A consumer toy brand wants a large toy quadcopter with guards round its propellers, for children from about ten and for adults who are new to flying. They will fly it in a hall or in a garden on a calm day, and will hit walls, furniture and people's hands. It must look like one solid craft, land hard without damage, and lift an accessory camera that the brand sells separately. The brand supplies the 2.4 GHz hand transmitter and a charger for two-cell lithium packs. Owners should be able to change the battery by hand and a worn motor with a screwdriver.

The brand has the craft made under contract. The contractor is a general toy and model maker. It has plastics, foam, sheet-metal, die-casting, machining, gear-cutting, sewing, printing and electronics shops, and the usual suppliers of motors, cells, fasteners, bearings and stock sections.

| Need | Target or limit |
|---|---|
| Volume | 50,000 a year |
| Overall size, standing | at most 600 x 600 x 170 mm |
| Mass with battery, no camera | at most 350 g |
| Camera | 40 g, 35 mm high, carried under the body |
| Clear height under the body, standing | at least 50 mm |
| Battery | 7.4 V, changed without tools |
| Power in the hover, no camera | 37 W |
| Flight time, no camera | 7.5 minutes |
| Hard landing | 15 N upward at each foot |
| Flight into a wall at 3 m/s | no broken propeller |
| Radio reach | 100 m |
| Toy safety | EN 71-1, EN 62115 |
| Price from the factory, without transmitter and camera | at most US$30 |

---

**What the craft has to lift and survive**

I expect about 314 g ready to fly, an estimate until the first craft is weighed; 280 g is the aim. Each of four rotors then lifts 0.314 x 9.81 / 4 = 0.77 N, or 0.87 N with the camera. A landing puts 15 N on each foot, 60 N in all, about twenty times the weight. A wall at 3 m/s means 0.5 x 0.314 x 3² = 1.4 J to absorb before anything reaches a blade.

**Large, slow propellers, so a gear stage**

The 37 W limit decides the propeller. Air power for a given lift falls as the diameter grows. At 0.77 N, a 200 mm propeller needs 2.4 W in ideal flow, or about 4.4 W at the shaft if it is 55% efficient. A 75 mm propeller driven directly would need 11.8 W at the shaft, more than the 9.25 W that each motor may draw.

At 3,390 rpm, 4.4 W is 12.5 mN m. A small brushed motor gives only 2.2 mN m continuously. Brushless motors could drive the propeller directly, but they need four speed controllers, which I do not expect to fit the US$30 price. I take brushed motors of 12 x 10 x 25 mm with one spur stage. With the camera a rotor needs 14.2 mN m, which at 90% efficiency asks for a ratio of 14.2 / (2.2 x 0.9) = 7.2. I take 7, which falls 2% short; the stronger motors asked for below must make that up.

That gives 12 teeth on 84. At module 0.4 the wheel is 34 mm across and the centres are 19.2 mm apart. At the 3 A limit a rotor gets 22 mN m, which is about 1.35 N of lift, or 5.4 N in all against 3.1 N of weight. That takes a fresh pack; at 7.4 V full throttle gives 5.0 N.

**One foam hull as guard and body**

Four moulded plastic rings, 270 mm across, 32 mm deep and 1 mm thick, would weigh about 97 g in PP and still need a body. A solid hull of EPP bead foam at 30 g/l has a volume of 2.09 litres and weighs 63 g with spine, rings and bridges in one piece. It also crushes and recovers.

The rotors stand on a 260 mm square and the rings are 270 mm outside, so neighbouring rings merge. The bore is 238 mm, which leaves 19 mm between the tips and the rings; the spine stands closer. Stopping the craft within that gap takes a mean 1.4 J / 0.019 m = 74 N. The hull measures 530 mm each way. A thin vacuum-formed PETG canopy gives the spine a smooth skin.

**Carbon arms under the foam**

The foam should not carry the landing. The foot stands 187 mm from the middle and the hub supports the arm out to 48 mm, so the arm bends with 15 x 139 = 2,085 N mm. A 4 mm square carbon tube with a 2.5 mm bore has a section modulus of 9.7 mm³, which gives 215 MPa, a fraction of what pultruded carbon bears along its fibres. A solid moulded arm held to 50 MPa would be 6.3 mm square and weigh about 6.4 g instead of 2 g, with no way through for leads. The tube's bore takes two 1.1 mm leads side by side.

**A hub that ties opposite feet together**

The hub is a 96 mm plate, 1 mm thick, with a square of 1.6 mm ribs 10.5 mm deep. Across its middle the landing gives 2 x 15 x 132 = 3,960 N mm. Draft thins the ribs to 1.5 mm at their edges, and at that width the two alone would see 3,960 / (2 x 1.5 x 10.5² / 6) = 72 MPa. Unfilled nylon would yield at that once it is moist, so the hub is PA6-GF30. The arms lie in channels from below, each under a clamp with two screws. The hull sits on the rim and is pulled down by four ABS fixings, whose posts stop on the hub after squeezing the foam by 0.5 mm.

**Four identical pods**

Each gear housing holds the motor, two 3 x 6 x 2.5 mm ball bearings and the end of the arm. The bearings' centres are 24 mm apart. Lift passes from the propeller's cross screw through the shaft and wheel hub into the lower bearing. The housing is PA6-GF30 because the motor runs hot and its seat sets the gear centres.

Open underneath, the wheels could catch a child's finger, so a moulded PA6 cover with a 0.8 mm floor is glued under each gear housing. It runs on under the pinion, between the leg's bars, and turns up behind it. Fifteen slots 2 mm wide let the motor's cooling air out and keep fingertips off the teeth; how warm the motor runs above them is still to be tested. The four covers weigh 7 g.

The leg is one piece with the motor's cover, in unfilled PA6 so that it gives. Its two bars see about 15 x 27.6 / 38 = 11 MPa at the root. I expect it to sink about 5 mm under 15 N, still to be tested. Only the propeller and the motor's polarity differ from corner to corner.

**Pack, board and leads**

An 850 mAh two-cell pack stores 6.3 Wh, and 7.5 minutes at 38 W uses 4.8 Wh. It lies flat under the hub in an ABS tray, which keeps the height down, and slides in from the nose past a sprung catch that takes 4 N. The board sits on silicone grommets above the hub, under a vented PP cover. It holds each motor to 3 A, 12 A in all, so the power plug is a 15 A type. The 31 mm aerial stands up in the foam bay, above the carbon arms. Motor leads run through the arms, up through the hub and over the board's edge to their plugs.

**Making 50,000 a year**

Moulds pay at this volume, and pod parts run at 200,000. The hub parts at its plate, with ribs drafted both ways. The gear housing needs one slide for the arm socket and screw holes, and the tray one for the gap under its catch. The hull comes from a steam-chest mould with 1 degree of draft on most walls. Wheels are moulded in acetal, pinions hobbed from brass, and shafts cut from stainless tube and ground. Motors, bearings, arm tube, plugs and screws are bought.

**Assembly and service**

Each arm is built aside: bearings, motor with pinion, shaft with wheel, gear cover, collar, arm, plugs, leg and propeller. Four arms are clamped to the hub, then board, cover and tray go on. The hull, with canopy and lamp glued in, is lowered on and screwed from below. The pack goes in last. To change a motor, the owner undoes two leg screws, slides the cover back and unplugs it. The grilles still to be added must go on after the hull, which passes over the propellers, and the owner will have to unscrew that ring's pair first.

**Check against the brief**

- Size: met, 530 x 530 x 147 mm.
- Mass: not met yet. As drawn it is 314 g, an estimate to be weighed, and depends on 30 g/l beads. The parts still to be added have 350 - 314 = 36 g. Eight grilles of PP bars 1 mm square, 8 mm apart on eight spokes, would alone take about 42 g. The hull needs lighter beads: 20 g/l would save 21 g, but must still pass the wall test, and the whole craft must be weighed again.
- Camera: not met yet. Centred, it needs 14.2 mN m a rotor and 13.9 is available, so the motors would run past their continuous rating, the rear ones furthest because it sits behind the catch. The motors need a higher one, worked out for the rear corners with all added parts; they may weigh more. Near the end of the pack I expect 4.0 N of lift against 3.5 N of weight, so climbing will be weak. At 350 g plus the camera the weight is 3.8 N, and the grilles' drag could use up the rest, so the new motors must also give more lift on a low pack. The camera is taped on, because the tray has no mount. It could fall on someone, so the tray needs a mount that locks it in place, for which the brand must give the camera's width, length and fixings.
- Clear height: met, 55 mm under the catch's stop and 59 mm behind it, where the camera goes.
- Battery: met, 7.4 V and released by a finger.
- Hover power and flight time: not met yet. Without grilles it is 38 W and 7.5 minutes on paper, which is 1 W over the limit; both are to be tested. Power grows with weight to the power 1.5, so at 350 g the hover takes 45 W before the drag of the grilles asked for below, and 7.5 minutes use 5.6 of the pack's 6.3 Wh. The new motors must save this: 37 W at 350 g asks for 63% efficiency where the present ones give about 52%, and for more with the drag, which has to be measured.
- Landing: to be tested by drops. The hand figures cover arm, hub and leg, but not the arm's socket or the leg's screws, whose loads I must still work out before the drops.
- Wall: to be tested. In flight the blades' leading edges stand about 2 mm above the ring tops, so the guard is meant for walls and does not stop something coming over the rim. The upper grilles asked for below must do that.
- Radio reach: to be tested.
- EN 71-1 and EN 62115: not met yet, and still to be tested. Propellers are open above and below, and the gear wheels, though covered underneath, can be touched from above through windows about 11 mm wide in the decks of their housings. A child's fingers can reach both: each ring needs finger-proof grilles above and below its blades, screwed to each other through the foam, and the lower ones must also shut off those windows.
- Volume: the processes suit 50,000 a year.
- Price: not costed, so the US$30 limit stays open. Every part, including those still to be added, must be costed before release. Brushed geared motors, four identical pods and a one-piece hull help to keep the price low.

The gears are the most sensitive fit: tip clearance is 0.13 mm, so the motor's seat must be held closer than the rest of its moulding. The flight program, which balances the craft and limits the motors' current, is still to be written. The grilles, camera mount, stronger motors and lighter hull are not yet in the model that follows, and I will not release it until all four are.

design.py (build123d, millimetres) builds the pieces and their assembly, and ends with product, the parts list, where each made piece names the folder of its shop programs. Its other words: bodies: what moves as one, the first standing still; joins: how the copies of a body hold; joints: a tree, each at 0 in the pose drawn; couples: gears, screws, belts and cables; cables: drawn only; order: each copy with the way it comes from, and how far; show: about six seconds of the product at work; yearly: how many are made in a year; spec: the ratings, loads, sizes and flows of such a product; drives: what moves each axis; tools: tool points with their payload; balances: it walks, flies, swims or balances; tolerances: datums, sizes and fits that matter, by piece. Part 1 of 2:

FILE: design.py
"""Foam-ringed toy quadcopter. The nose points to -y; +x is the craft's left side.

Its hand transmitter, a controller in a case of its own that reaches it by radio only, is left out.
"""

import functools
import math
from bisect import bisect
from itertools import accumulate

from build123d import *


# Rotor cross
ROTOR_OFFSET = 130  # of each rotor from both middle planes
ARM_LEVEL = 82  # the arms' axes above the floor
REACH = ROTOR_OFFSET * math.sqrt(2)
DRAFT = 1
RIB_DRAFT = 0.6
SHUT_OFF = 4  # the lean of edges at which a mould's halves shut on each other
LEAD_IN = 0.3
ROOT_ROUND, PLAN_ROUND, RIB_END_ROUND = 0.5, 0.7, 0.3  # where a moulded wall stands on another, where ribs meet, and at their ends

# Hull, from the middle of its underside
RING_OUTSIDE, RING_BORE, RING_DEPTH = 270, 238, 32
RING_LEDGE, RING_LEDGE_LEVEL = 1, 27
RING_TOP_ROUND, RING_FOOT_ROUND, NOSE_ROUND, WEB_ROUND = 3.5, 2, 1.5, 2
HULL_PARTING, HULL_WAIST, FOAM_DRAFT = 3, 17, 1
BRIDGE_WIDTH, BRIDGE_SINK = 12, 0.6
BRIDGES = [(0, 135), (180, 135), (90, 220)]  # bearing, radius of the hollow side
NOSE_WEB, TAIL_WEB = [(-211, 30), (-160, 5)], [(202, 23), (155, 5)]  # they blend the fuselage's ends into the rings: y, half width
NOSE_WEB_BOTTOM, TAIL_WEB_BOTTOM = 9, 5
FUSELAGE = [  # y, half width, crown
    (-209, 17, 30), (-190, 18, 31), (-160, 19, 33), (-125, 21, 36), (-105, 24, 38), (-84, 31, 43), (-58, 42, 52), (-34, 52, 59),
    (-5, 53, 61), (30, 46, 61), (66, 36, 58), (96, 26, 53), (126, 20, 47), (160, 17, 40), (200, 15, 30)]
NOSE_RIDGE = [(-208, 10, 33.8), (-126, 5, 35.4)]  # y, half width, top
FUSELAGE_FULLNESS = 2.1  # of the arch above the waist; 2 is an ellipse
NOSE_ARCH = [(-220, -1), (-220, 10), (-100, 10), (-90, -1)]  # y, z
TAIL_ARCH = [(88, -1), (104, 15), (175, 15), (240, -1)]
ARCH_WIDTH = 200
FOAM_DENSITY = 30  # g a litre: the hull is solid EPP
BAY, BAY_ROUND = (50, 78, 42), 6  # over the board, its leads and its aerial
RIB_RELIEF, ARM_RELIEF, RELIEF_DEPTH = 56, [(22, 10.5), (48.5, 7)], 4.2  # over the hub's square, and along each arm: radius, half width
WELL_D, WELL_FLOOR = 16, 12  # for the fixings, under the canopy
LEAD_GROOVE, GROOVE_WIDTH, GROOVE_DEPTH = [(16, -34), (16, -63), (0, -84)], 7, 28  # from the bay round the front well, and on to the lamp
LAMP_Y, LAMP_SEAT, LAMP_PLAY = -108, 33.5, 0.3
LAMP_D, LAMP_FLANGE, LAMP_FLANGE_HEIGHT, LAMP_HEIGHT, LAMP_LEGS = 5, 5.8, 1, 8.6, 4  # LED 5

# Canopy, in the hull's coordinates
CANOPY_GLUE, CANOPY_WALL = 0.1, 0.47
CANOPY_SHEET = 0.6
CANOPY_EDGE = [(-123, 70), (-123, 18), (-84, 18), (-50, 33.5), (30, 36), (112, 34), (132, 39), (132, 70)]  # y, z
CANOPY_EDGE_ROUNDS = [6, 70, 30, 200, 20]
LAMP_HOLE = 5.5

# Pod: from the point where the arm's axis meets the rotor's, x outward
DECK_TOP, DECK_WALL, SKIRT_BOTTOM = -8, 1.1, -13.2
DECK_BOTTOM = DECK_TOP - DECK_WALL
GUARD_OUTSIDE, GUARD_OPENING = 43, 33
SPOKE_WIDTH, SPOKE_RISE, GUSSET_WALL, GUSSET_TIP = 2.5, 7, 1.3, (14, 0.6)  # the tip's radius and height
POD_SPLIT, EAR_HALF_WIDTH, EAR_INSIDE = -21, 13, 8
EAR_SCREW_Y, EAR_SCREW_Z, EAR_PILOT, EAR_HOLE_DEPTH = 10.4, -10.6, 1.45, 5.5
TUBE_OUTSIDE, TUBE_TOP, TUBE_BORE = 8.5, 17.5, 5.2
WEB_WALL = 1.4
POCKET_WALL, POCKET_TOP, AIR_GAP = 1.3, 10, 0.7  # the rotor's wash runs down this gap round the can
POCKET_RIB, POCKET_RIB_PITCH, POCKET_GRIP, POCKET_LAND, POCKET_STEP = 1.3, 4.6, 0.04, 3, 1.2  # six ribs grip the can over a land, above the steps on which it stands
MOTOR_FACE, PINION_WAY = -5, 7.4  # the motor goes in and out with its pinion on
SOCKET_OUTSIDE, SOCKET_MOUTH, SOCKET_STOP, WIRE_WAY = 6.6, -45, -33, 3
COVER = [  # x, half width, bottom, top; how many walls further outboard the inside turns
    (POD_SPLIT, 8.1, -7, 24.6, 0), (-28.5, 7.8, -6.8, 24.3, 0.6), (-36, 6.7, -6.6, 10, 0.7), (-43, 5.9, -6.3, 8.5, 0.2), (-54, 3.5, -3.5, 3.5, 1)]
COVER_WALL, COVER_ROUND, COVER_NOTCH = 0.8, 2.6, -27.5
COVER_SLOT = 2.4  # in its floor: the leads slip out here, and their plug passes the leg's loop
KEEPER_WALL, KEEPER_PLAY = 1, 0.1  # a rib under its roof that keeps the motor down
LEG_WIDTH, LEG_BAR, LEG_DEPTH, LEG_LEAN, LEG_TAPER, LEG_ROOT = 24, 2.8, 7.3, 21, 1.8, -13.4
FOOT_ROUND = 6

# Arm: pultruded square tube
ARM_SIDE, ARM_BORE, ARM_PLAY = 4, 2.5, 0.15
ARM_SEAT_ROUND = 0.4  # the most that clears the tube's corners
ARM_START = 31.5  # from the middle of the hub
ARM_LENGTH = REACH + SOCKET_STOP - ARM_START

# Gear stage
MODULE, PRESSURE_ANGLE, PINION_TEETH, GEAR_TEETH, PINION_SHIFT = 0.4, 20, 12, 84, 0.35
BACKLASH, PINION_BACKLASH = 0.12, 0.03  # off the teeth in all, and the share that comes off the pinion
MESH_ROOM = 0.03  # off the wheel's radii, so that the tips clear the roots where the centres fall close
RATIO = GEAR_TEETH / PINION_TEETH
MOTOR_X = -MODULE * (PINION_TEETH + GEAR_TEETH) / 2
GEAR_LEVEL, GEAR_FACE, GEAR_WEB, GEAR_RIM_INSIDE = -12.8, 2.5, 1, 29
GEAR_HUB, GEAR_HUB_DROP, GEAR_HOLES, GEAR_HOLE, GEAR_HOLE_CIRCLE = 6.4, 3, 6, 6, 20
GEAR_ROOM = 36
PINION_FACE, PINION_BORE = 3.5, 1.45

# Motor: N50 can
MOTOR_ROUND, MOTOR_FLAT, MOTOR_LENGTH, MOTOR_BOSS, MOTOR_BOSS_HEIGHT = 12, 10, 25, 4, 0.8
MOTOR_SHAFT, MOTOR_SHAFT_LENGTH = 1.5, 8.2
PINION_LEVEL = MOTOR_FACE - MOTOR_SHAFT_LENGTH  # pressed on flush with the shaft's end
MOTOR_TAG_X, MOTOR_TAG_Y, MOTOR_TAG_HEIGHT = -3, 3, 2

# Rotor shaft and its MR63ZZ bearings
BEARING_BORE, BEARING_OUTSIDE, BEARING_WIDTH, BEARING_SPLIT = 3, 6, 2.5, 4.2
BEARING_SEAT = BEARING_OUTSIDE - 0.02  # a light push; gear and collar keep the bearings in
SHAFT_D, SHAFT_TOP, SHAFT_WALL = BEARING_BORE - 0.01, 31, 0.8  # ground from hard-drawn tube
SHAFT_FLAT, SHAFT_FLAT_LENGTH = 1.2, 8.5  # from the axis; it clocks and drives the propeller
KNURL_D, KNURL_LENGTH, KNURL_BITE = 3.1, 5, 0.09
COLLAR_OUTSIDE, COLLAR_BORE, COLLAR_HEIGHT = 4.8, 3.2, 1.5
END_PLAY = 0.4  # of the shaft along its bearings
CROSS_HOLE = 1.6
SHAFT_LEVEL = GEAR_LEVEL - GEAR_HUB_DROP

# Gear cover: a slotted dish under the housing's skirt
GEAR_COVER_WALL, GEAR_COVER_FLOOR, GEAR_COVER_ROOM = 1, 0.8, 0.8  # the room is under the shaft's end
GEAR_COVER_BACK, GEAR_COVER_TONGUE = POD_SPLIT + 2.2, (POD_SPLIT - 3, 6.8)  # it stops short of the leg, but runs on under the pinion, between the leg's bars: x, half width
AIR_SLOT, AIR_SLOT_PITCH, PINION_AIR_SLOT = (10, 2), (14, 4), (7, 2)

# Propeller, from the foot of its hub
PROP_LEVEL = TUBE_TOP + COLLAR_HEIGHT
PROP_HUB, PROP_HUB_HEIGHT, PROP_BORE, PROP_VENT = 7.4, 19, 3.06, 1.8
PROP_SCREW_Z, PROP_SPOT, PROP_BOSS, PROP_PILOT = 7, 3.7, 3, 1.1
PROP_PLAY, PROP_FLAT_RAMP = 0.02, 1  # at the flats in the bore, and the lead-in of the one that drives
BLADE = [  # radius; y and z of the leading edge, of the trailing edge; thickness, camber
    (0, 6, 16.4, -6, 16.4, 3, 0.6), (5, 9, 17.6, -6.5, 14.2, 2.6, 1), (16, 9.5, 17.8, -15.5, 9, 1.65, 1.6),
    (97, 6.5, 17.2, -6.5, 14.9, 1, 0.7), (100, 5, 17.1, -5, 15.3, 0.9, 0.4)]
BLADE_EDGE = 0.8
SPAR = [(0, 3.4, 0.4), (5, 3.2, 0.6), (16, 2.8, 0.65), (88, 1.2, 0.15)]  # a rib along each blade: radius, half width, rise
ROTORS = {  # bearing of the arm, angle of the blades, +1 for anticlockwise
    "front left": (-45, 60, -1), "rear left": (45, 87, 1), "rear right": (135, 135, -1), "front right": (-135, 72, 1)}

# Hub, from the point where the arms' axes meet
PLATE_D, PLATE_WALL, RIM_WIDTH = 96, 1, 6  # the hull sits on the rim
PLATE_BOTTOM = ARM_SIDE / 2
PLATE_TOP = PLATE_BOTTOM + PLATE_WALL
HULL_LEVEL = ARM_LEVEL + PLATE_TOP
LANDING = 15  # N at each foot
# A square of deep ribs ties the four arms and bears that landing
FRAME, FRAME_WALL, FRAME_BOTTOM, FRAME_TOP, FRAME_WINDOW = 52, 1.6, -4, 6.5, (35, 41)
FRAME_DEEP, FRAME_LONG, STAY_ROOT, STAY_WALL = 39, 44.2, 14, 1.5  # the sides end inside the channels' walls
KNIT_PAD = (14, 2.6)  # thicker where the melt's fronts meet
RIB_WALL, BOSS, PILOT, SCREW_CLEARANCE = 1, 4.4, 1.6, 2.2  # for 2 mm thread-forming screws
FILLED_PILOT = 1.7  # in glass-filled nylon
CHANNEL_WALL, CHANNEL_BOTTOM, CHANNEL_PAD = 1.4, -0.8, 10
CLAMP_X, CLAMP_SCREW_PITCH, CLAMP_SIZE, CLAMP_EAR, CLAMP_WALL, CLAMP_GAP = 39.5, 10, (15, 7.5), 6, 3.2, 0.4
CLAMP_LEVEL = CHANNEL_BOTTOM - CLAMP_GAP - CLAMP_WALL
LEAD_SLOT_X, LEAD_SLOT = 25.8, 8
FIXING_X, FIXING_Y, FIXING_PAD, FIXING_RIB_PITCH = 38, 52, 12, 7
LUG, LUG_RIB_PITCH = (26, 57), 22  # width and reach of the lugs at nose and tail
RIB_RAMP, RIB_RAMP_START, RIB_FOOT = 30, 27.7, 0.6  # the ribs ramp down to the square, and at the nose lead the pack in; the plate reaches so far past each
LEAD_GRIP_Y, LEAD_GRIP_WALL, LEAD_PINCH = -43.5, 2, 0.3  # a notched rib that holds the power leads; it pinches their insulation by so much
FIXING_FLANGE, FIXING_WALL, FIXING_POST, FIXING_SQUEEZE, FIXING_THREAD, FIXING_CORE = 15.4, 1.2, (4.6, 6.6), 0.5, 6, 2.6
HUB_COVER, HUB_COVER_WALL, HUB_COVER_ROUND = (37, 74, 9.5), 0.7, 4
HUB_COVER_SCREW_X, HUB_COVER_LUG, PLUG_WINDOW = 21, (4.6, 1), (8.4, 6.8)
VENT, VENT_PITCH, LAMP_WINDOW = (28, 11), 27, (16, 6.6)

# Battery, two 753048 cells, and its tray
BATTERY, BATTERY_PLAY = (30, 53, 16), 0.8
BATTERY_LEVEL = FRAME_BOTTOM - BATTERY_PLAY - BATTERY[2]
TRAY_WALL, TRAY_FLOOR, TRAY_LUG, TRAY_SCREWS = 1.1, 1.5, (5, 21, 1.5), (40, 16)
TRAY_WINDOW, TRAY_WINDOW_Y, TONGUE, TONGUE_SLIT, BARB = (24, 16), 15, (14, 24), 1.2, 2
TRAY_MOUTH, TONGUE_TRAVEL, TONGUE_STOP = (2, 3), 2.7, 4  # flare and length of the mouth; a bar of that width stops the tongue at 1.1% of strain
FINGER_NOTCH, SIDE_NOTCHES = (19, 12), [(-34, -12), (12, 22)]  # at the rim: in the rear wall, to push the pack out; in the sides from y to y, for air
TRAY_ROUND, NOTCH_ROUND = 0.6, 2.5  # inside; the outside has one wall more
POWER_PLUG_AT = (-29, -65, -11)  # it hangs free on its leads under the nose, beside the way of the pack
BALANCE_PLUG_AT, BALANCE_PLUG_DROOP = (10, -83, -8), 40

# Flight board, its grommets and its connectors
BOARD, BOARD_ROUND, BOARD_SCREWS = (34, 71, 0.8), 3, (27, 47)
GROMMET_D, GROMMET_WAIST, GROMMET_BORE, GROMMET_LIP = 5.5, 4, 3, 1.6  # as squeezed by the shoulder screw; each lip is 1.8 when free
SHOULDER_HEAD, SHOULDER_THREAD = (5, 1), (2, 4)
BOARD_LEVEL = FRAME_TOP + GROMMET_LIP
BOARD_TOP = BOARD_LEVEL + BOARD[2]
MOTOR_SOCKET_X = 16.5  # along each arm
CONNECTORS = {  # poles, pitch, pin, hole; the socket's length, width and height, and its middle from the pins; mated height
    "motor": (2, 2.5, 0.64, 1, 7.4, 5.75, 7, 0.5, 9.8),  # JST XH
    "balance": (3, 2.5, 0.64, 1, 9.9, 5.75, 7, 0.5, 9.8),  # JST XH
    "lamp": (2, 2, 0.5, 0.75, 5.9, 4.5, 6, 0.55, 8),  # JST PH
    "camera": (4, 2, 0.5, 0.75, 9.9, 4.5, 6, 0.55, 8),  # JST PH
    "pod": (2, 1.5, 0, 0, 5, 3.4, 7, 0, 10),  # in line, between arm and motor
    "power": (2, 5, 0, 0, 10.2, 5.2, 12, 0, 20)}  # XT30, in line
SOCKET_FLOOR, PLUG_GRIP = 2, 0.04
LAMP_SOCKET_AT, CAMERA_SOCKET_AT = (4.5, -32.2), (0, 31)  # on the board, and under it
POWER_PADS_AT, POWER_PAD_PITCH, POWER_PAD_HOLE = (-5, -31), 4.8, 1.6
POD_SOCKET_AT = (SOCKET_STOP + 3.4, 0, 4)  # it stands over the trough, under the motor's cover
AERIAL_AT, AERIAL_HOLE, AERIAL_CORE, AERIAL_LENGTH = (-8, 27), 0.7, 0.6, 31  # a quarter wave
MOTOR_WIRE, POWER_WIRE, SIGNAL_WIRE = 1.1, 1.8, 0.9


def slope(degrees):
    return math.tan(math.radians(degrees))


def level(z):
    return Plane.XY.offset(z)


def near(shapes, axis, value):
    """The edges, faces or corners that lie at that value along an axis."""
    return shapes.filter_by_position(axis, value - 0.01, value + 0.01)


def upright(edges):
    """Those of the edges that run up and down."""
    return [edge for edge in edges if abs(edge.tangent_at(0.5).Z) > 0.9]


def turned(*outline):
    with BuildPart() as part:
        with BuildSketch(Plane.XZ):
            Polygon(*outline, align=None)
        revolve(axis=Axis.Z)
    return part.part


def grown(outline, *amounts):
    """An outline moved outward by each amount in turn: out and back rounds its inside corners, in and back the others."""
    with BuildSketch() as moved:
        add(outline)
        for amount in amounts:
            offset(amount=amount)
    return moved.sketch


def drafted(outline, start, end, angle):
    """An outline of lines and arcs drawn from one level to another; its walls lean in by the angle."""
    way = (0, 0, math.copysign(1, end - start))
    prisms = [Solid.extrude(level(start) * face, (0, 0, end - start)) for face in outline.faces()]
    return [prism.draft(prism.faces() - prism.faces().filter_by(Plane.XY), Plane((0, 0, start), z_dir=way), angle) for prism in prisms]


def even(rows, count=36):
    """Rows at even steps along their first value, on curves that pass through the given ones and never overshoot them."""
    rates = [[(v - u) / (b[0] - a[0]) for u, v in zip(a, b)] for a, b in zip(rows, rows[1:])]
    slopes = [rates[0], *([2 * p * q / (p + q) if p * q > 0 else 0 for p, q in zip(a, b)] for a, b in zip(rates, rates[1:])), rates[-1]]
    out = []
    for i in range(count):
        y = rows[0][0] + (rows[-1][0] - rows[0][0]) * i / (count - 1)
        k = min(bisect([row[0] for row in rows], y), len(rows) - 1) - 1
        h = rows[k + 1][0] - rows[k][0]
        t = (y - rows[k][0]) / h
        out.append([(1 + 2 * t) * (1 - t) ** 2 * a + t * (1 - t) ** 2 * h * p + t * t * (3 - 2 * t) * b + t * t * (t - 1) * h * q
                    for a, b, p, q in zip(rows[k], rows[k + 1], slopes[k], slopes[k + 1])])
    return out


def fuselage_section(y, half, crown, keel):
    """A superelliptic arch from waist to waist, on drafted flanks that run down to the keel."""
    high = crown - HULL_WAIST
    lean = slope(FOAM_DRAFT) * high
    turns = [k * math.pi / 400 for k in range(401)]
    rise = [abs(math.sin(t)) ** (2 / FUSELAGE_FULLNESS) if 0 < k < 400 else 0 for k, t in enumerate(turns)]
    fine = [Vector((half - lean * r) * math.copysign(abs(math.cos(t)) ** (2 / FUSELAGE_FULLNESS), math.cos(t)), y, HULL_WAIST + high * r) for t, r in zip(turns, rise)]
    run = [0, *accumulate((b - a).length for a, b in zip(fine, fine[1:]))]
    spots = [(bisect(run, s := run[-1] * k / 12) - 1, s) for k in range(1, 12)]
    points = [fine[0], *(fine[i] + (fine[i + 1] - fine[i]) * ((s - run[i]) / (run[i + 1] - run[i])) for i, s in spots), fine[-1]]
    ways = [Vector(-lean, 0, way * high).normalized() * (run[-1] / 12) for way in (1, -1)]
    foot = half + slope(FOAM_DRAFT) * (HULL_WAIST - keel)
    corners = [fine[-1], Vector(-foot, y, keel), Vector(foot, y, keel), fine[0]]
    return Wire([Edge.make_spline(points, ways, parameters=list(range(13)), scale=False), *(Edge.make_line(a, b) for a, b in zip(corners, corners[1:]))])


@functools.cache
def fuselage(grow=0.0):
    """The hull's spine; grown, it is a face of the canopy."""
    return Solid.make_loft([fuselage_section(y, half + grow, crown + grow, -2) for y, half, crown in even(FUSELAGE)])


def ring_section(inner, outer, bottom, top, ledge):
    """Section of a ring or bridge: widest at the parting line, with rounded edges."""
    up, down = slope(FOAM_DRAFT) * (top - HULL_PARTING), slope(FOAM_DRAFT) * (HULL_PARTING - bottom)
    at_ledge = inner + slope(FOAM_DRAFT) * (RING_LEDGE_LEVEL - HULL_PARTING)
    step = [(at_ledge + ledge, RING_LEDGE_LEVEL), (at_ledge, RING_LEDGE_LEVEL)] if ledge else []
    with BuildSketch() as section:
        Polygon((inner + down, bottom), (outer - down, bottom), (outer, HULL_PARTING), (outer - up, top), (inner + up + ledge, top), *step, (inner, HULL_PARTING), align=None)
        fillet(near(section.vertices(), Axis.Y, top), RING_TOP_ROUND)
        fillet(near(section.vertices(), Axis.Y, bottom), RING_FOOT_ROUND)
    return Plane.XZ * section.sketch


def ring():
    with BuildPart() as part:
        revolve(ring_section(RING_BORE / 2, RING_OUTSIDE / 2, 0, RING_DEPTH, RING_LEDGE), Axis.Z)
    return part.part


def bridge_centre(radius):
    """How far out a bridge's centre lies, and half the angle from ring to ring."""
    between = radius + RING_OUTSIDE / 2 - BRIDGE_SINK
    angle = math.asin(ROTOR_OFFSET / between)
    return ROTOR_OFFSET + between * math.cos(angle), math.degrees(angle)


def bridge(radius, section):
    """The hollow curve that runs from ring to ring on the +x side."""
    centre, angle = bridge_centre(radius)
    with BuildPart() as part:
        revolve(section, Axis.Z, 2 * angle)
    return Location((centre, 0, 0), (0, 0, 180 - angle)) * part.part


def side_outline(corners, rounds=()):
    """An outline in y and z; rounds: (corner, radius)."""
    with BuildSketch() as side:
        Polygon(*corners, align=None)
        for corner, radius in rounds:
            fillet(side.vertices().sort_by_distance((*corner, 0))[0], radius)
    return side.sketch


def across(outline):
    """A side outline drawn right through the fuselage."""
    with BuildPart() as part:
        extrude(Plane.YZ * outline, ARCH_WIDTH / 2, both=True)
    return part.part


def nose_arch():
    return across(side_outline(NOSE_ARCH, [(NOSE_ARCH[2], 8)]))


def tail_arch():
    return across(side_outline(TAIL_ARCH, [(TAIL_ARCH[1], 20), (TAIL_ARCH[2], 120)]))


def canopy_edge():
    return side_outline(CANOPY_EDGE, zip(CANOPY_EDGE[1:], CANOPY_EDGE_ROUNDS))


def web_outline(rows):
    with BuildSketch() as outline:
        Polygon(*((half, y) for y, half in sorted(rows)), *((-half, y) for y, half in sorted(rows)[::-1]), align=None)
    return outline.sketch


def web(rows, bottom):
    """Fills the crotch between two rings, flush with their tops; its free edge is rounded."""
    with BuildPart() as part:
        extrude(level(bottom) * web_outline(rows), RING_DEPTH - bottom, taper=FOAM_DRAFT)
        fillet(near(part.edges(), Axis.Z, RING_DEPTH).sort_by_distance((0, rows[0][0], RING_DEPTH))[0], WEB_ROUND)
    return part.part


@functools.cache
def hull_body():
    """The hull's outer shape, before its pockets and holes."""
    with BuildPart() as spine:
        add(fuselage())
        split(bisect_by=Plane.XY)
        add(nose_arch(), mode=Mode.SUBTRACT)
    with BuildPart() as ridge:
        for y, half, top in NOSE_RIDGE:
            with BuildSketch(Plane((0, y, HULL_WAIST), x_dir=(1, 0, 0), z_dir=(0, -1, slope(FOAM_DRAFT)))):
                Polygon((-half - 2, -1), (half + 2, -1), (half, top - HULL_WAIST), (-half, top - HULL_WAIST), align=None)
        loft(ruled=True)
        fillet(ridge.faces().sort_by(Axis.Z)[-1].edges().sort_by(Axis.Y)[:3], NOSE_ROUND)
    with BuildPart() as hull:
        for bearing, _, _ in ROTORS.values():
            add(Rot(0, 0, bearing) * Pos(REACH, 0, 0) * ring())
        for bearing, radius in BRIDGES:
            add(Rot(0, 0, bearing) * bridge(radius, ring_section(radius, radius + BRIDGE_WIDTH, 0, RING_DEPTH, 0)))
        add(web(NOSE_WEB, NOSE_WEB_BOTTOM))
        add(web(TAIL_WEB, TAIL_WEB_BOTTOM))
        add(spine.part)
        add(ridge.part)
        add(tail_arch(), mode=Mode.SUBTRACT)
    return hull.part


def hull_pockets():
    """All that opens downward: the bay, the relief for the hub's ribs, the groove for the lamp's lead and the lamp's seat."""
    with BuildPart() as pockets:
        with BuildSketch():
            RectangleRounded(*BAY[:2], BAY_ROUND)
        extrude(amount=BAY[2], taper=FOAM_DRAFT)
        fillet(near(pockets.edges(), Axis.Z, BAY[2]), BAY_ROUND / 2)
        with BuildSketch():
            Rectangle(RIB_RELIEF, RIB_RELIEF)
            with PolarLocations(0, 4, 45):
                Polygon(*((r, -half) for r, half in ARM_RELIEF), *ARM_RELIEF[::-1], align=None)
        extrude(amount=RELIEF_DEPTH, taper=FOAM_DRAFT)
        with BuildSketch():
            with BuildLine():
                FilletPolyline(*LEAD_GROOVE, (0, LAMP_Y - 2), radius=2 * GROOVE_WIDTH)
                offset(amount=GROOVE_WIDTH / 2)
            make_face()
        extrude(amount=GROOVE_DEPTH, dir=(0, 0, 1), taper=FOAM_DRAFT)
        with Locations((0, LAMP_Y, GROOVE_DEPTH - 1)):
            Cylinder(LAMP_FLANGE / 2 + LAMP_PLAY, LAMP_SEAT + LAMP_FLANGE_HEIGHT - GROOVE_DEPTH + 1, align=(Align.CENTER, Align.CENTER, Align.MIN))
    return pockets.part


def wells():
    """The fixings' wells and the holes for their posts, which open upward."""
    with BuildPart() as part:
        with BuildSketch(level(WELL_FLOOR)):
            with Locations(*FIXINGS):
                Circle(WELL_D / 2)
        extrude(amount=2 * RING_DEPTH, taper=-RIB_DRAFT)
        with BuildSketch():
            with Locations(*FIXINGS):
                RectangleRounded(*(size + 0.1 for size in FIXING_POST), 1)
        extrude(amount=WELL_FLOOR, taper=-DRAFT)
    return part.part


@functools.cache
def make_hull():
    with BuildPart() as hull:
        add(hull_body())
        add(hull_pockets(), mode=Mode.SUBTRACT)
        add(wells(), mode=Mode.SUBTRACT)
        with Locations((0, LAMP_Y, LAMP_SEAT + LAMP_FLANGE_HEIGHT)):
            Cylinder(LAMP_D / 2 + 0.1, 10, mode=Mode.SUBTRACT)
    return hull.part


@functools.cache
def make_canopy():
    with BuildPart() as canopy:
        add(fuselage(CANOPY_GLUE + CANOPY_WALL))
        add(across(canopy_edge()), mode=Mode.INTERSECT)
        add(fuselage(CANOPY_GLUE), mode=Mode.SUBTRACT)
        with Locations((0, LAMP_Y, LAMP_SEAT)):
            Cylinder(LAMP_HOLE / 2, 20, mode=Mode.SUBTRACT)
    return canopy.part


def guard_outline(inset):
    """A circle that runs out along its tangents to the two ears."""
    radius, ear = GUARD_OUTSIDE / 2, Vector(POD_SPLIT, EAR_HALF_WIDTH)
    normal = math.atan2(ear.Y, ear.X) - math.acos(radius / ear.length)
    x, y = (radius - inset) * math.cos(normal), (radius - inset) * math.sin(normal)
    end = POD_SPLIT - 3
    half = y + (end - x) * -math.cos(normal) / math.sin(normal)
    with BuildSketch() as outline:
        with BuildLine():
            ThreePointArc((x, -y), (radius - inset, 0), (x, y))
            Polyline((x, y), (end, half), (end, -half), (x, -y))
        make_face()
    return outline.sketch


def can_outline(grow=0.0):
    """The flat-sided section of the motor's can."""
    with BuildSketch() as outline:
        Circle(MOTOR_ROUND / 2 + grow)
        Rectangle(2 * MOTOR_ROUND, MOTOR_FLAT + 2 * grow, mode=Mode.INTERSECT)
    return outline.sketch


def housing_side_holes():
    """The arm's socket and the pilot holes in the ears, which one slide forms."""
    end = ARM_SIDE + ARM_PLAY
    mouth = end + 2 * (SOCKET_STOP - SOCKET_MOUTH) * slope(RIB_DRAFT)
    with BuildPart() as holes:
        for x, size in ((SOCKET_MOUTH, mouth + 2 * LEAD_IN), (SOCKET_MOUTH + LEAD_IN, mouth), (SOCKET_STOP, end)):
            with BuildSketch(Plane.YZ.offset(x)):
                RectangleRounded(size, size, ARM_SEAT_ROUND)
        loft(ruled=True)
        with BuildSketch(Plane.YZ.offset(POD_SPLIT)):
            with Locations((EAR_SCREW_Y, EAR_SCREW_Z), (-EAR_SCREW_Y, EAR_SCREW_Z)):
                Circle(EAR_PILOT / 2)
        extrude(amount=EAR_HOLE_DEPTH)
    return holes.part


def bearing_seat(z, way):
    """A seat that opens at z and goes up (+1) or down (-1)."""
    mouth = Plane((0, 0, z), z_dir=(0, 0, way))
    with BuildPart() as seat:
        with BuildSketch(mouth):
            Circle(BEARING_SEAT / 2)
        extrude(amount=BEARING_WIDTH)
        with Locations(mouth):
            Cone(BEARING_SEAT / 2 + LEAD_IN, BEARING_SEAT / 2 - 0.1, LEAD_IN + 0.1, align=(Align.CENTER, Align.CENTER, Align.MIN))
    return seat.part


def motor_pocket():
    """The room in the motor's pocket, less the stepped ribs on the can's flats and rounds; they are chamfered at the mouth."""
    land, mouth = MOTOR_FACE + POCKET_LAND, POCKET_TOP - 3 * LEAD_IN
    with BuildSketch() as ribs:
        Rectangle(2 * MOTOR_ROUND, POCKET_RIB)
        with GridLocations(POCKET_RIB_PITCH, 0, 2, 1):
            Rectangle(POCKET_RIB, 2 * MOTOR_ROUND)
        add(can_outline(-POCKET_STEP), mode=Mode.SUBTRACT)
    with BuildSketch() as room:
        add(can_outline(AIR_GAP))
        add(ribs.sketch, mode=Mode.SUBTRACT)
    with BuildPart() as pocket:
        add(drafted(grown(room.sketch, -RIB_END_ROUND, RIB_END_ROUND), DECK_TOP, POCKET_TOP, -RIB_DRAFT))
        loft([level(z) * can_outline(grow) for z, grow in (
            (MOTOR_FACE, -POCKET_GRIP), (land, -POCKET_GRIP), (mouth, (mouth - land) * slope(RIB_DRAFT) - POCKET_GRIP), (POCKET_TOP, 2 * LEAD_IN))], ruled=True)
    return Pos(MOTOR_X, 0, 0) * pocket.part


def gear_room():
    """The room under the deck, between the skirt and the two ears."""
    with BuildSketch() as outline:
        add(guard_outline(DECK_WALL + 0.1))
        with Locations((POD_SPLIT, 0)):
            with GridLocations(0, 2 * (EAR_INSIDE + 5), 1, 2):
                Rectangle(2 * EAR_HOLE_DEPTH + 2, 10, mode=Mode.SUBTRACT)
        Circle(GEAR_ROOM / 2)
    with BuildPart() as room:
        add(drafted(grown(outline.sketch, -PLAN_ROUND, PLAN_ROUND + RIB_END_ROUND, -RIB_END_ROUND), SKIRT_BOTTOM, DECK_BOTTOM, DRAFT))
        fillet(near(room.edges(), Axis.Z, DECK_BOTTOM), ROOT_ROUND)
    return room.part


def pod_uprights():
    """The bearing tube with its gussets, the motor's pocket, the web that ties the two, and the arm's socket; all still solid."""
    web_end, socket_root = MOTOR_X + MOTOR_ROUND / 2 + AIR_GAP + POCKET_WALL / 2, MOTOR_X - MOTOR_ROUND / 2 + 0.5
    tip, tip_height = GUSSET_TIP
    with BuildPart() as uprights:
        with BuildSketch(level(DECK_BOTTOM)):
            Circle(TUBE_OUTSIDE / 2)
        extrude(amount=TUBE_TOP - DECK_BOTTOM, taper=RIB_DRAFT)
        extrude(Pos(MOTOR_X, 0, DECK_BOTTOM) * can_outline(AIR_GAP + POCKET_WALL), POCKET_TOP - DECK_BOTTOM, taper=RIB_DRAFT)
        with BuildPart():
            with BuildSketch(level(DECK_BOTTOM)):
                with Locations((web_end / 2, 0)):
                    Rectangle(-web_end, WEB_WALL)
            extrude(amount=TUBE_TOP - DECK_BOTTOM - 1, taper=RIB_DRAFT)
            split(bisect_by=Plane((web_end + POCKET_WALL, 0, POCKET_TOP - 1), z_dir=(1, 0, -1)))
        fillet(upright(uprights.edges(Select.NEW)), PLAN_ROUND)
        with BuildPart():
            with BuildSketch(level(DECK_BOTTOM)):
                with PolarLocations((tip + 1) / 2, 3, -90, 270):
                    SlotOverall(tip - 1, GUSSET_WALL)
            extrude(amount=DECK_WALL + SPOKE_RISE, taper=RIB_DRAFT)
            add(turned((0, DECK_BOTTOM), (tip + 1, DECK_BOTTOM), (tip + 1, DECK_TOP + tip_height), (tip, DECK_TOP + tip_height), (GUARD_OPENING / 4, DECK_TOP + SPOKE_RISE / 3),
                       (TUBE_OUTSIDE / 2 - 0.5, DECK_TOP + SPOKE_RISE), (0, DECK_TOP + SPOKE_RISE)), mode=Mode.INTERSECT)
        fillet(upright(uprights.edges(Select.NEW)), PLAN_ROUND)
        with BuildSketch(level(-SOCKET_OUTSIDE / 2)):
            with Locations(((SOCKET_MOUTH + socket_root) / 2, 0)):
                Rectangle(socket_root - SOCKET_MOUTH, SOCKET_OUTSIDE)
        extrude(amount=SOCKET_OUTSIDE, taper=RIB_DRAFT)
        fillet(uprights.edges(Select.NEW), PLAN_ROUND)
    return uprights.part


@functools.cache
def make_gear_housing():
    with BuildPart() as housing:
        # Guard: a spoked deck with a skirt round the main gear
        extrude(level(SKIRT_BOTTOM) * guard_outline(0), DECK_TOP - SKIRT_BOTTOM, dir=(0, 0, 1), taper=DRAFT)
        fillet(near(housing.edges(), Axis.Z, DECK_TOP), 0.8)
        split(bisect_by=Plane.YZ.offset(POD_SPLIT))
        add(gear_room(), mode=Mode.SUBTRACT)
        add(pod_uprights())
        fillet(near(housing.edges(Select.NEW), Axis.Z, DECK_TOP), ROOT_ROUND)
        with BuildSketch(level(DECK_BOTTOM)) as windows:
            Circle(GUARD_OPENING / 2)
            Rectangle(GUARD_OPENING + 1, SPOKE_WIDTH, mode=Mode.SUBTRACT)
            Rectangle(SPOKE_WIDTH, GUARD_OPENING + 1, mode=Mode.SUBTRACT)
            Circle(TUBE_OUTSIDE / 2 + 1, mode=Mode.SUBTRACT)
            with Locations((MOTOR_X, 0)):
                Circle(EAR_INSIDE + 1.5, mode=Mode.SUBTRACT)
            fillet(windows.vertices(), 0.5)
        extrude(amount=DECK_WALL, mode=Mode.SUBTRACT)
        # The arm's socket, with a trough that lets the leads out
        trough_end = MOTOR_X - MOTOR_ROUND / 2 - AIR_GAP - POCKET_WALL - PLAN_ROUND
        with BuildSketch(level(-WIRE_WAY / 2)):
            with Locations(((SOCKET_STOP + trough_end) / 2, 0)):
                Rectangle(trough_end - SOCKET_STOP, WIRE_WAY)
        extrude(amount=SOCKET_OUTSIDE, taper=-RIB_DRAFT, mode=Mode.SUBTRACT)
        add(housing_side_holes(), mode=Mode.SUBTRACT)
        add(motor_pocket(), mode=Mode.SUBTRACT)
        with Locations((MOTOR_X, 0, DECK_TOP)):
            Cylinder(PINION_WAY / 2, 2 * DECK_WALL, mode=Mode.SUBTRACT)
        # Bore and bearing seats
        add(bearing_seat(DECK_BOTTOM, 1), mode=Mode.SUBTRACT)
        shoulder = DECK_BOTTOM + BEARING_WIDTH
        with BuildSketch(Plane.XZ):
            Polygon((0, shoulder), (TUBE_BORE / 2 - 0.25, shoulder), (TUBE_BORE / 2, TUBE_TOP - BEARING_WIDTH), (0, TUBE_TOP - BEARING_WIDTH), align=None)
        revolve(axis=Axis.Z, mode=Mode.SUBTRACT)
        add(bearing_seat(TUBE_TOP, -1), mode=Mode.SUBTRACT)
    return housing.part


def gear_cover_outline(inset):
    """The guard's outline, cut short of the leg, with a tongue under the pinion."""
    back, half = GEAR_COVER_TONGUE
    with BuildSketch() as outline:
        add(guard_outline(inset))
        with Locations((GEAR_COVER_BACK + inset, 0)):
            Rectangle(GUARD_OUTSIDE, 2 * GUARD_OUTSIDE, align=(Align.MAX, Align.CENTER), mode=Mode.SUBTRACT)
        with Locations((back + inset, 0)):
            Rectangle(-back, 2 * (half - inset), align=(Align.MIN, Align.CENTER))
    return outline.sketch


@functools.cache
def make_gear_cover():
    """Glued under the skirt; it keeps fingers off the wheels and lets the motor's air out."""
    floor = SHAFT_LEVEL - GEAR_COVER_ROOM
    bottom = floor - GEAR_COVER_FLOOR
    with BuildPart() as cover:
        add(drafted(gear_cover_outline(0), SKIRT_BOTTOM, bottom, DRAFT))
        add(drafted(gear_cover_outline(GEAR_COVER_WALL), SKIRT_BOTTOM, floor, DRAFT), mode=Mode.SUBTRACT)
        with BuildSketch(level(SKIRT_BOTTOM)):  # the wall behind the pinion, up to the motor's pocket
            with Locations((GEAR_COVER_TONGUE[0], 0)):
                Rectangle(GEAR_COVER_WALL, 2 * GEAR_COVER_TONGUE[1], align=(Align.MIN, Align.CENTER))
        extrude(amount=DECK_BOTTOM - 0.2 - SKIRT_BOTTOM, taper=RIB_DRAFT)
        with BuildSketch(level(bottom)):
            with GridLocations(*AIR_SLOT_PITCH, 2, 6):
                SlotOverall(*AIR_SLOT)
            with Locations((MOTOR_X, 0)):
                with GridLocations(0, AIR_SLOT_PITCH[1], 1, 3):
                    SlotOverall(*PINION_AIR_SLOT)
        extrude(amount=GEAR_COVER_FLOOR, mode=Mode.SUBTRACT)
    return cover.part


def cover_body(wall):
    """The motor cover's outside, or with a wall the room in it."""
    with BuildPart() as body:
        for x, half, bottom, top, ahead in COVER:
            with BuildSketch(Plane.YZ.offset(x + ahead * wall)):
                with Locations((0, (bottom + top) / 2)):
                    RectangleRounded(2 * (half - wall), top - bottom - 2 * wall, COVER_ROUND - wall)
        loft(ruled=True)
    return body.part


def leg_face(back, lean, inset):
    """The loop on the leg's outboard or inboard face."""
    plane = Plane((POD_SPLIT - back, 0, LEG_ROOT), x_dir=(0, -1, 0), z_dir=(1, 0, slope(lean)))
    length = (ARM_LEVEL + LEG_ROOT) / math.cos(math.radians(lean))
    with BuildSketch() as loop:
        for step, mode in ((inset, Mode.ADD), (LEG_BAR - inset, Mode.SUBTRACT)):
            with BuildSketch(mode=mode) as side:
                with Locations((0, -0.5)):
                    Rectangle(LEG_WIDTH - 2 * step, length + 0.5 - step, align=(Align.CENTER, Align.MIN))
                fillet(side.vertices().group_by(Axis.Y)[-1], FOOT_ROUND - step)
    return plane * loop.sketch


def cover_room():
    """The room in the cover, less the rib that keeps the motor down, and the notch in its floor for the motor's pocket."""
    bottom, keeper = COVER[0][2], MOTOR_FACE + MOTOR_LENGTH + KEEPER_PLAY
    with BuildPart() as room:
        add(cover_body(COVER_WALL))
        with BuildSketch(Plane.YZ.offset(POD_SPLIT)):
            with Locations((0, bottom - 0.5)):
                Rectangle(2 * (COVER[0][1] - COVER_WALL), COVER_ROUND + 2, align=(Align.CENTER, Align.MIN))
        extrude(amount=COVER_NOTCH - POD_SPLIT, taper=SHUT_OFF)
        with BuildSketch(Plane.YZ.offset(MOTOR_X - MOTOR_BOSS / 2 - LEAD_IN)):
            with Locations((0, keeper)):
                Rectangle(KEEPER_WALL, COVER[0][3] - keeper, align=(Align.CENTER, Align.MIN))
        extrude(amount=MOTOR_ROUND, dir=(-1, 0, 0), taper=-RIB_DRAFT, mode=Mode.SUBTRACT)
    return room.part


@functools.cache
def make_motor_cover():
    inside = COVER[0][1] - COVER_WALL
    with BuildPart() as cover:
        add(cover_body(0))
        with BuildSketch(Plane.YZ.offset(POD_SPLIT)):  # ears
            Polygon((inside, LEG_ROOT), (EAR_HALF_WIDTH - 0.5, LEG_ROOT), (EAR_HALF_WIDTH - 0.5, DECK_TOP), (inside, -2.5), align=None)
            mirror(about=Plane.YZ)
        extrude(amount=LEG_DEPTH, dir=(-1, 0, 0), taper=DRAFT)
        loft([leg_face(0, LEG_LEAN, 0), leg_face(LEG_DEPTH - 0.3, LEG_LEAN + LEG_TAPER, LEG_DEPTH * slope(DRAFT))])
        add(cover_room(), mode=Mode.SUBTRACT)
        with BuildSketch(Plane.YZ.offset(POD_SPLIT)):
            Rectangle(ARM_SIDE + ARM_PLAY, ARM_SIDE + ARM_PLAY)
        extrude(amount=COVER[-1][0] - POD_SPLIT, mode=Mode.SUBTRACT)
        with BuildSketch(Plane.YZ.offset(COVER[-1][0])):
            Rectangle(COVER_SLOT, -LEG_ROOT, align=(Align.CENTER, Align.MAX))
        extrude(amount=POD_SPLIT - COVER[-1][0], taper=-RIB_DRAFT, mode=Mode.SUBTRACT)
        with BuildSketch(Plane.YZ.offset(POD_SPLIT)):
            with Locations((EAR_SCREW_Y, EAR_SCREW_Z), (-EAR_SCREW_Y, EAR_SCREW_Z)):
                Circle(0.95)
        extrude(amount=-LEG_DEPTH, mode=Mode.SUBTRACT)
    return cover.part


def blade_stations():
    """Both blades of the anticlockwise propeller from tip to tip: x, the edges at +y and at -y, thickness and camber."""
    one = [(r, (ly, lz), (ty, tz), thick, camber) for r, ly, lz, ty, tz, thick, camber in BLADE]
    other = [(-r, (-ty, tz), (-ly, lz), thick, camber) for r, ly, lz, ty, tz, thick, camber in BLADE[1:]]
    return other[::-1] + one


def blade_section(x, a, b, thick, camber):
    a, b, up = Vector(x, *a), Vector(x, *b), Vector(0, 0, 0.5)
    middle, edge = (a + b) / 2 + Vector(0, 0, camber), up * BLADE_EDGE
    return Wire([Edge.make_three_point_arc(a + edge, middle + up * thick, b + edge), Edge.make_line(b + edge, b - edge),
                 Edge.make_three_point_arc(b - edge, middle - up * thick, a - edge), Edge.make_line(a - edge, a + edge)])


def spar_section(x, half, rise):
    """A narrow, thicker strip of the blade, on the radius through the hub."""
    stations = [(r, *a, *b, thick, camber) for r, a, b, thick, camber in blade_stations()]
    k = bisect([station[0] for station in stations], x)
    share = (x - stations[k - 1][0]) / (stations[k][0] - stations[k - 1][0])
    _, ay, az, by, bz, thick, camber = (u + (v - u) * share for u, v in zip(stations[k - 1], stations[k]))
    height = lambda y: az + (bz - az) * (t := (y - ay) / (by - ay)) + 4 * camber * t * (1 - t)
    return blade_section(x, (half, height(half)), (-half, height(-half)), thick + 2 * rise, height(0) - (height(half) + height(-half)) / 2)


def propeller_cross_hole():
    """Pilot hole for the cross screw."""
    with BuildPart() as hole:
        with BuildSketch(Plane.XZ):
            with Locations((0, PROP_SCREW_Z)):
                Circle(PROP_PILOT / 2)
        extrude(amount=PROP_SPOT, both=True)
    return hole.part


@functools.cache
def make_propeller_ccw():
    """It goes on until the shaft's end meets the bore's; there the flat has lined up the cross holes."""
    widest, foot = BLADE[0][2], PROP_HUB / 2 - BLADE[0][2] * slope(DRAFT)
    bore_top = SHAFT_TOP - PROP_LEVEL
    flat, flat_from = -SHAFT_FLAT - PROP_PLAY, bore_top - SHAFT_FLAT_LENGTH + LEAD_IN
    with BuildPart() as propeller:
        with BuildSketch(Plane.XZ) as hub:
            Polygon((0, 0), (foot, 0), (PROP_HUB / 2, widest), (PROP_HUB / 2 - 0.1, PROP_HUB_HEIGHT), (0, PROP_HUB_HEIGHT), align=None)
            fillet(near(hub.vertices(), Axis.Y, PROP_HUB_HEIGHT).sort_by(Axis.X)[-1], 0.5)
        revolve(axis=Axis.Z)
        with BuildSketch(Plane.XZ):  # seat for the screw's head; it keeps the point inside the hub
            with Locations((0, PROP_SCREW_Z)):
                Circle(PROP_BOSS / 2)
        extrude(amount=-PROP_SPOT)
        add(Solid.make_loft([blade_section(*station) for station in blade_stations()], ruled=True))
        add(Solid.make_loft([spar_section(side * r, half, rise) for side, rows in ((-1, SPAR[:0:-1]), (1, SPAR)) for r, half, rise in rows], ruled=True))
        with BuildPart(mode=Mode.SUBTRACT):  # a drafted bore, in which three flats centre the shaft
            with BuildSketch(level(bore_top)):
                Circle(PROP_BORE / 2)
            extrude(amount=-bore_top, taper=-RIB_DRAFT)
            with BuildSketch():
                RegularPolygon(SHAFT_D / 2 + PROP_PLAY, 3, major_radius=False, rotation=90)
            extrude(amount=bore_top, mode=Mode.INTERSECT)
            with BuildSketch(Plane.YZ):  # one of them steps in to meet the shaft's flat
                Polygon((-PROP_BORE / 2, flat_from), (flat, flat_from + PROP_FLAT_RAMP), (flat, bore_top), (-PROP_BORE / 2, bore_top), align=None)
            extrude(amount=PROP_BORE, both=True, mode=Mode.SUBTRACT)
            Cone(PROP_BORE / 2 + LEAD_IN, PROP_BORE / 2 - 0.1, LEAD_IN + 0.1, align=(Align.CENTER, Align.CENTER, Align.MIN))
        with BuildSketch(level(PROP_HUB_HEIGHT)):
            Circle(PROP_VENT / 2)
        extrude(amount=bore_top - PROP_HUB_HEIGHT - 1, taper=-DRAFT, mode=Mode.SUBTRACT)
        add(propeller_cross_hole(), mode=Mode.SUBTRACT)
    return propeller.part


@functools.cache
def make_propeller_cw():
    with BuildPart() as propeller:
        add(make_propeller_ccw())
        mirror(about=Plane.YZ, mode=Mode.REPLACE)
    return propeller.part


def gear_outline(teeth, shift, backlash, first):
    """Involute teeth; the first stands at that share of a pitch from +x."""
    pitch, alpha = MODULE * teeth / 2, math.radians(PRESSURE_ANGLE)
    base, tip, root = pitch * math.cos(alpha), pitch + MODULE * (1 + shift), pitch - MODULE * (1.25 - shift)
    involute = lambda angle: math.tan(angle) - angle
    at_pitch = (MODULE * (math.pi / 2 + 2 * shift * math.tan(alpha)) - backlash) / (2 * pitch)
    half = lambda r: at_pitch + involute(alpha) - involute(math.acos(min(base / r, 1)))
    radii = (root, (root + tip) / 2, tip)
    with BuildSketch() as outline:
        with BuildLine():
            for k in range(teeth):
                place = lambda r, side, step=0: (r * math.cos(a := (k + first + step) * math.tau / teeth + side * half(r)), r * math.sin(a))
                ThreePointArc(*(place(r, -1) for r in radii))
                ThreePointArc(place(tip, -1), place(tip, 0), place(tip, 1))
                ThreePointArc(*(place(r, 1) for r in radii[::-1]))
                ThreePointArc(place(root, 1), place(root, 0, 0.5), place(root, -1, 1))
        make_face()
    return outline.sketch


@functools.cache
def make_main_gear():
    nose = DECK_TOP - DECK_WALL - END_PLAY - GEAR_LEVEL
    web_bottom, web_top = (GEAR_FACE - GEAR_WEB) / 2, (GEAR_FACE + GEAR_WEB) / 2
    bore = (KNURL_D - KNURL_BITE) / 2
    with BuildPart() as gear:
        extrude(gear_outline(GEAR_TEETH, -PINION_SHIFT - MESH_ROOM / MODULE, BACKLASH - PINION_BACKLASH, 0.5), GEAR_FACE, dir=(0, 0, 1))
        with BuildSketch(level(web_top), Plane((0, 0, web_bottom), z_dir=(0, 0, -1))):
            Circle(GEAR_RIM_INSIDE / 2)
        extrude(amount=GEAR_FACE, mode=Mode.SUBTRACT)
        with BuildSketch(Plane.XZ):  # the hub is longer underneath; its nose bears on the inner ring only
            Polygon((0, -GEAR_HUB_DROP), (GEAR_HUB / 2 - 0.1, -GEAR_HUB_DROP), (GEAR_HUB / 2, web_bottom), (GEAR_HUB / 2, GEAR_FACE),
                    (COLLAR_OUTSIDE / 2, nose), (0, nose), align=None)
        revolve(axis=Axis.Z)
        with BuildSketch(Plane.XZ):
            Polygon((0, -GEAR_HUB_DROP), (bore + LEAD_IN, -GEAR_HUB_DROP), (bore, LEAD_IN - GEAR_HUB_DROP), (bore, nose), (0, nose), align=None)
        revolve(axis=Axis.Z, mode=Mode.SUBTRACT)
        with PolarLocations(GEAR_HOLE_CIRCLE / 2, GEAR_HOLES):
            Cylinder(GEAR_HOLE / 2, 2 * GEAR_FACE, mode=Mode.SUBTRACT)
    return gear.part


@functools.cache
def make_pinion():
    with BuildPart() as pinion:
        extrude(gear_outline(PINION_TEETH, PINION_SHIFT, PINION_BACKLASH, 0), PINION_FACE, dir=(0, 0, 1))
        with BuildSketch(Plane.XZ):
            Polygon((0, 0), (PINION_BORE / 2, 0), (PINION_BORE / 2, PINION_FACE - LEAD_IN), (PINION_BORE / 2 + LEAD_IN, PINION_FACE), (0, PINION_FACE), align=None)
        revolve(axis=Axis.Z, mode=Mode.SUBTRACT)
    return pinion.part


def shaft_journal():
    """The ground outline, from the knurl to the tip."""
    r, length = SHAFT_D / 2, SHAFT_TOP - SHAFT_LEVEL
    return [(KNURL_D / 2, KNURL_LENGTH), (r, KNURL_LENGTH + LEAD_IN), (r, length - 2 * LEAD_IN), (r - LEAD_IN / 2, length)]


@functools.cache
def make_rotor_shaft():
    """The main gear is pressed over the journal onto the knurl, until both stand on the anvil."""
    bore = KNURL_D / 2 - SHAFT_WALL
    with BuildPart() as shaft:
        with BuildSketch(Plane.XZ):
            Polygon((bore, 0), (KNURL_D / 2, 0), *shaft_journal(), (bore, SHAFT_TOP - SHAFT_LEVEL), align=None)
        revolve(axis=Axis.Z)
        with Locations((0, -SHAFT_FLAT, SHAFT_TOP - SHAFT_LEVEL)):
            Box(SHAFT_D, SHAFT_D, SHAFT_FLAT_LENGTH, align=(Align.CENTER, Align.MAX, Align.MAX), mode=Mode.SUBTRACT)
        with Locations((0, 0, PROP_LEVEL + PROP_SCREW_Z - SHAFT_LEVEL)):
            Cylinder(CROSS_HOLE / 2, 2 * SHAFT_D, rotation=(90, 0, 0), mode=Mode.SUBTRACT)
    return shaft.part


@functools.cache
def make_collar():
    with BuildPart() as collar:
        with BuildSketch():
            Circle(COLLAR_OUTSIDE / 2)
            Circle(COLLAR_BORE / 2, mode=Mode.SUBTRACT)
        extrude(amount=COLLAR_HEIGHT)
    return collar.part


def arm_frames(z=0.0):
    """One frame for each arm, x along it."""
    return [Location((0, 0, z), (0, 0, bearing)) for bearing, _, _ in ROTORS.values()]


def grid(x_pitch, y_pitch):
    return [(x * x_pitch / 2, y * y_pitch / 2) for x, y in ((1, -1), (1, 1), (-1, 1), (-1, -1))]


CLAMP_SCREWS = [tuple((frame * Pos(CLAMP_X, side * CLAMP_SCREW_PITCH / 2)).position)[:2] for frame in arm_frames() for side in (-1, 1)]
HUB_COVER_SCREWS = [(side * HUB_COVER_SCREW_X, 0) for side in (1, -1)]
FIXINGS = [Rot(0, 0, 90 * k) * Pos(reach, 0) for k, reach in enumerate(2 * (FIXING_X, FIXING_Y))]
POWER_PADS = [(POWER_PADS_AT[0] + side * POWER_PAD_PITCH / 2, POWER_PADS_AT[1]) for side in (-1, 1)]


def beside_arms(x, y):
    """A place on each side of each arm."""
    return [arm * Pos(x, side * y) for arm in arm_frames() for side in (-1, 1)]


def rib_plan(*groups):
    """Ribs (places, (size in x, size in y)) and bosses (places, diameter) as one outline with round corners."""
    with BuildSketch() as plan:
        for places, size in groups:
            with Locations(*places):
                Rectangle(*size) if isinstance(size, tuple) else Circle(size / 2)
    return grown(plan.sketch, PLAN_ROUND, -PLAN_ROUND - RIB_END_ROUND, RIB_END_ROUND)

def hub_rib_plans():
    """The ribs and bosses on the hub's plate, those under it, and all together."""
    reach, start = PLATE_D / 2 - 1, ARM_START - RIB_WALL - 0.4
    sides = [Rot(0, 0, angle) * Pos(0, FRAME / 2) for angle in range(0, 360, 90)]
    root, boss = Vector(STAY_ROOT, FRAME / 2), Vector(CLAMP_SCREWS[3])
    middle, lean = (root + boss) / 2, math.degrees(math.atan2(boss.Y - root.Y, boss.X - root.X))
    stays = [Rot(0, 0, angle) * Location((side * middle.X, middle.Y, 0), (0, 0, side * lean)) for angle in range(0, 360, 90) for side in (-1, 1)]
    # The square, the stays that carry its sides on to the clamps' bosses, and a channel for each arm
    both = [(sides, (FRAME_LONG, FRAME_WALL)), (sides[1::2], KNIT_PAD), (stays, ((boss - root).length, STAY_WALL)), (CLAMP_SCREWS, BOSS),
            (beside_arms((start + reach) / 2, (ARM_SIDE + ARM_PLAY + CHANNEL_WALL) / 2), (reach - start, CHANNEL_WALL))]
    # A tie between each arm's bosses, and the bosses of cover and board
    over = [([arm * Pos(CLAMP_X, 0) for arm in arm_frames()], (2 * RIB_WALL, CLAMP_SCREW_PITCH)), (HUB_COVER_SCREWS, BOSS), (grid(*BOARD_SCREWS), GROMMET_D - 0.5)]
    # Ribs under the lugs, the grip for the power leads, a rail over the battery, spokes under the hull's fixings, and the tray's bosses
    under = [(grid(LUG_RIB_PITCH, LUG[1] + FRAME / 2 - 1.5), (RIB_WALL + 0.2, LUG[1] - FRAME / 2 - 1.5)), ([(0, LEAD_GRIP_Y)], (LUG_RIB_PITCH, LEAD_GRIP_WALL)),
             ([(0, 0)], (RIB_WALL, FRAME)), (grid(reach + FRAME / 2, FIXING_RIB_PITCH), (reach - FRAME / 2, RIB_WALL)), (grid(*TRAY_SCREWS), BOSS)]
    return rib_plan(*both, *over), rib_plan(*both, *under), rib_plan(*both, *over, *under)


def hub_step():
    """The room under the shallow ribs: only the square is deep, as far as the clamps allow."""
    depth = CHANNEL_BOTTOM - FRAME_BOTTOM + 1
    with BuildPart() as step:
        with BuildSketch(level(CHANNEL_BOTTOM)):
            Circle(2 * LUG[1])
        extrude(amount=-depth)
        for angle in (0, 90):
            for z in (CHANNEL_BOTTOM, CHANNEL_BOTTOM - depth):
                with BuildSketch(level(z)):
                    Rectangle(FRAME_DEEP + 2 * (z - CHANNEL_BOTTOM) * slope(DRAFT), 2 * (RIB_RAMP_START + (z - FRAME_BOTTOM) / slope(RIB_RAMP)), rotation=angle)
            loft(ruled=True, mode=Mode.SUBTRACT)
        with BuildSketch(level(CHANNEL_BOTTOM)):
            with PolarLocations(LEAD_SLOT_X, 4, 45):
                Rectangle(PLATE_D / 2, CHANNEL_PAD, align=(Align.MIN, Align.CENTER))
        extrude(amount=-depth, taper=-DRAFT)
    return step.part


@functools.cache
def make_hub_frame():
    over, under, together = hub_rib_plans()
    with BuildSketch() as plate:  # a rim with two lugs, a square and spokes
        Circle(PLATE_D / 2)
        RectangleRounded(LUG[0], 2 * LUG[1], 2)
        Circle(PLATE_D / 2 - RIM_WIDTH, mode=Mode.SUBTRACT)
        Rectangle(FRAME, FRAME)
        Rectangle(PLATE_D - RIM_WIDTH, FIXING_PAD)
        for angle in (45, 135):
            Rectangle(PLATE_D - RIM_WIDTH, CHANNEL_PAD, rotation=angle)
        RectangleRounded(*FRAME_WINDOW, 2, mode=Mode.SUBTRACT)
        with PolarLocations(LEAD_SLOT_X, 4, 45):  # a motor's plug passes here
            RectangleRounded(LEAD_SLOT, LEAD_SLOT, 1, mode=Mode.SUBTRACT)
        add(grown(together, RIB_FOOT))
        add([Face(wire) for wire in plate.face().inner_wires() if wire.length < 2 * LEAD_SLOT])  # the nooks behind the stays have a floor
    with BuildPart() as hub:
        extrude(level(PLATE_BOTTOM) * grown(plate.sketch, ROOT_ROUND, -ROOT_ROUND), PLATE_WALL, dir=(0, 0, 1))
        add(drafted(over, PLATE_TOP, FRAME_TOP, RIB_DRAFT))
        fillet(near(hub.edges(Select.LAST), Axis.Z, PLATE_TOP), ROOT_ROUND)
        add([*drafted(under, PLATE_BOTTOM, FRAME_BOTTOM, RIB_DRAFT), *drafted(rib_plan((HUB_COVER_SCREWS, BOSS)), PLATE_BOTTOM, CHANNEL_BOTTOM, RIB_DRAFT)])
        fillet(near(hub.edges(Select.LAST), Axis.Z, PLATE_BOTTOM), ARM_SEAT_ROUND)
        add(hub_step(), mode=Mode.SUBTRACT)
        # For each arm a stop that lets the leads by, and the channel's lead-in
        with BuildSketch(level(PLATE_BOTTOM)):
            with Locations(*beside_arms(ARM_START - RIB_WALL / 2, (WIRE_WAY + RIB_WALL) / 2)):
                Rectangle(RIB_WALL, RIB_WALL)
        extrude(amount=CHANNEL_BOTTOM + 0.2 - PLATE_BOTTOM, taper=RIB_DRAFT)
        for arm in arm_frames(CHANNEL_BOTTOM):
            with BuildSketch(Plane(arm * Plane.YZ.offset(ARM_START).location)):
                Trapezoid(ARM_SIDE + ARM_PLAY + 2 * LEAD_IN, 2 * LEAD_IN, 45, align=(Align.CENTER, Align.MIN))
            extrude(amount=PLATE_D / 2 - ARM_START, mode=Mode.SUBTRACT)
        with BuildSketch(Plane.XZ.offset(-LEAD_GRIP_Y)):  # the power leads' notches, each with a lead-in
            with Locations(*((x, CHANNEL_BOTTOM) for x, _ in POWER_PADS)):
                Rectangle(POWER_WIRE - LEAD_PINCH, PLATE_BOTTOM - CHANNEL_BOTTOM, align=(Align.CENTER, Align.MIN))
                Trapezoid(POWER_WIRE - LEAD_PINCH + 2 * LEAD_IN, LEAD_IN, 45, align=(Align.CENTER, Align.MIN))
        extrude(amount=LEAD_GRIP_WALL, both=True, mode=Mode.SUBTRACT)
        with Locations(*CLAMP_SCREWS, *grid(*TRAY_SCREWS), *grid(*BOARD_SCREWS), *HUB_COVER_SCREWS):
            Cylinder(FILLED_PILOT / 2, 20, mode=Mode.SUBTRACT)
        with Locations(*FIXINGS):
            Cylinder(SCREW_CLEARANCE / 2, 20, mode=Mode.SUBTRACT)
    return hub.part


@functools.cache
def make_arm_clamp():
    """. Its groove meets the arm before its face meets the hub."""
    with BuildPart() as clamp:
        with BuildSketch() as outline:
            Rectangle(*CLAMP_SIZE)
            SlotCenterToCenter(CLAMP_SCREW_PITCH, CLAMP_EAR, rotation=90)
            fillet(outline.vertices().filter_by_position(Axis.Y, -CLAMP_SIZE[1] / 2 - 0.01, CLAMP_SIZE[1] / 2 + 0.01), 1)
        extrude(amount=CLAMP_WALL, taper=-DRAFT)
        with Locations((0, -CLAMP_SCREW_PITCH / 2), (0, CLAMP_SCREW_PITCH / 2)):
            Cylinder(SCREW_CLEARANCE / 2, 2 * CLAMP_WALL, mode=Mode.SUBTRACT)
        with BuildSketch(level(-ARM_SIDE / 2 - CLAMP_LEVEL)):
            Rectangle(CLAMP_SIZE[0] + 1, ARM_SIDE + ARM_PLAY)
        extrude(amount=CLAMP_WALL, mode=Mode.SUBTRACT)
    return clamp.part


def hub_cover_body(wall):
    """The hub cover's outside, or with a wall the room in it."""
    width, length, height = HUB_COVER
    with BuildPart() as body:
        with BuildSketch():
            RectangleRounded(width - 2 * wall, length - 2 * wall, HUB_COVER_ROUND - wall)
        extrude(amount=height - wall, taper=DRAFT)
        fillet(near(body.edges(), Axis.Z, height - wall), 1.2 - wall)
    return body.part
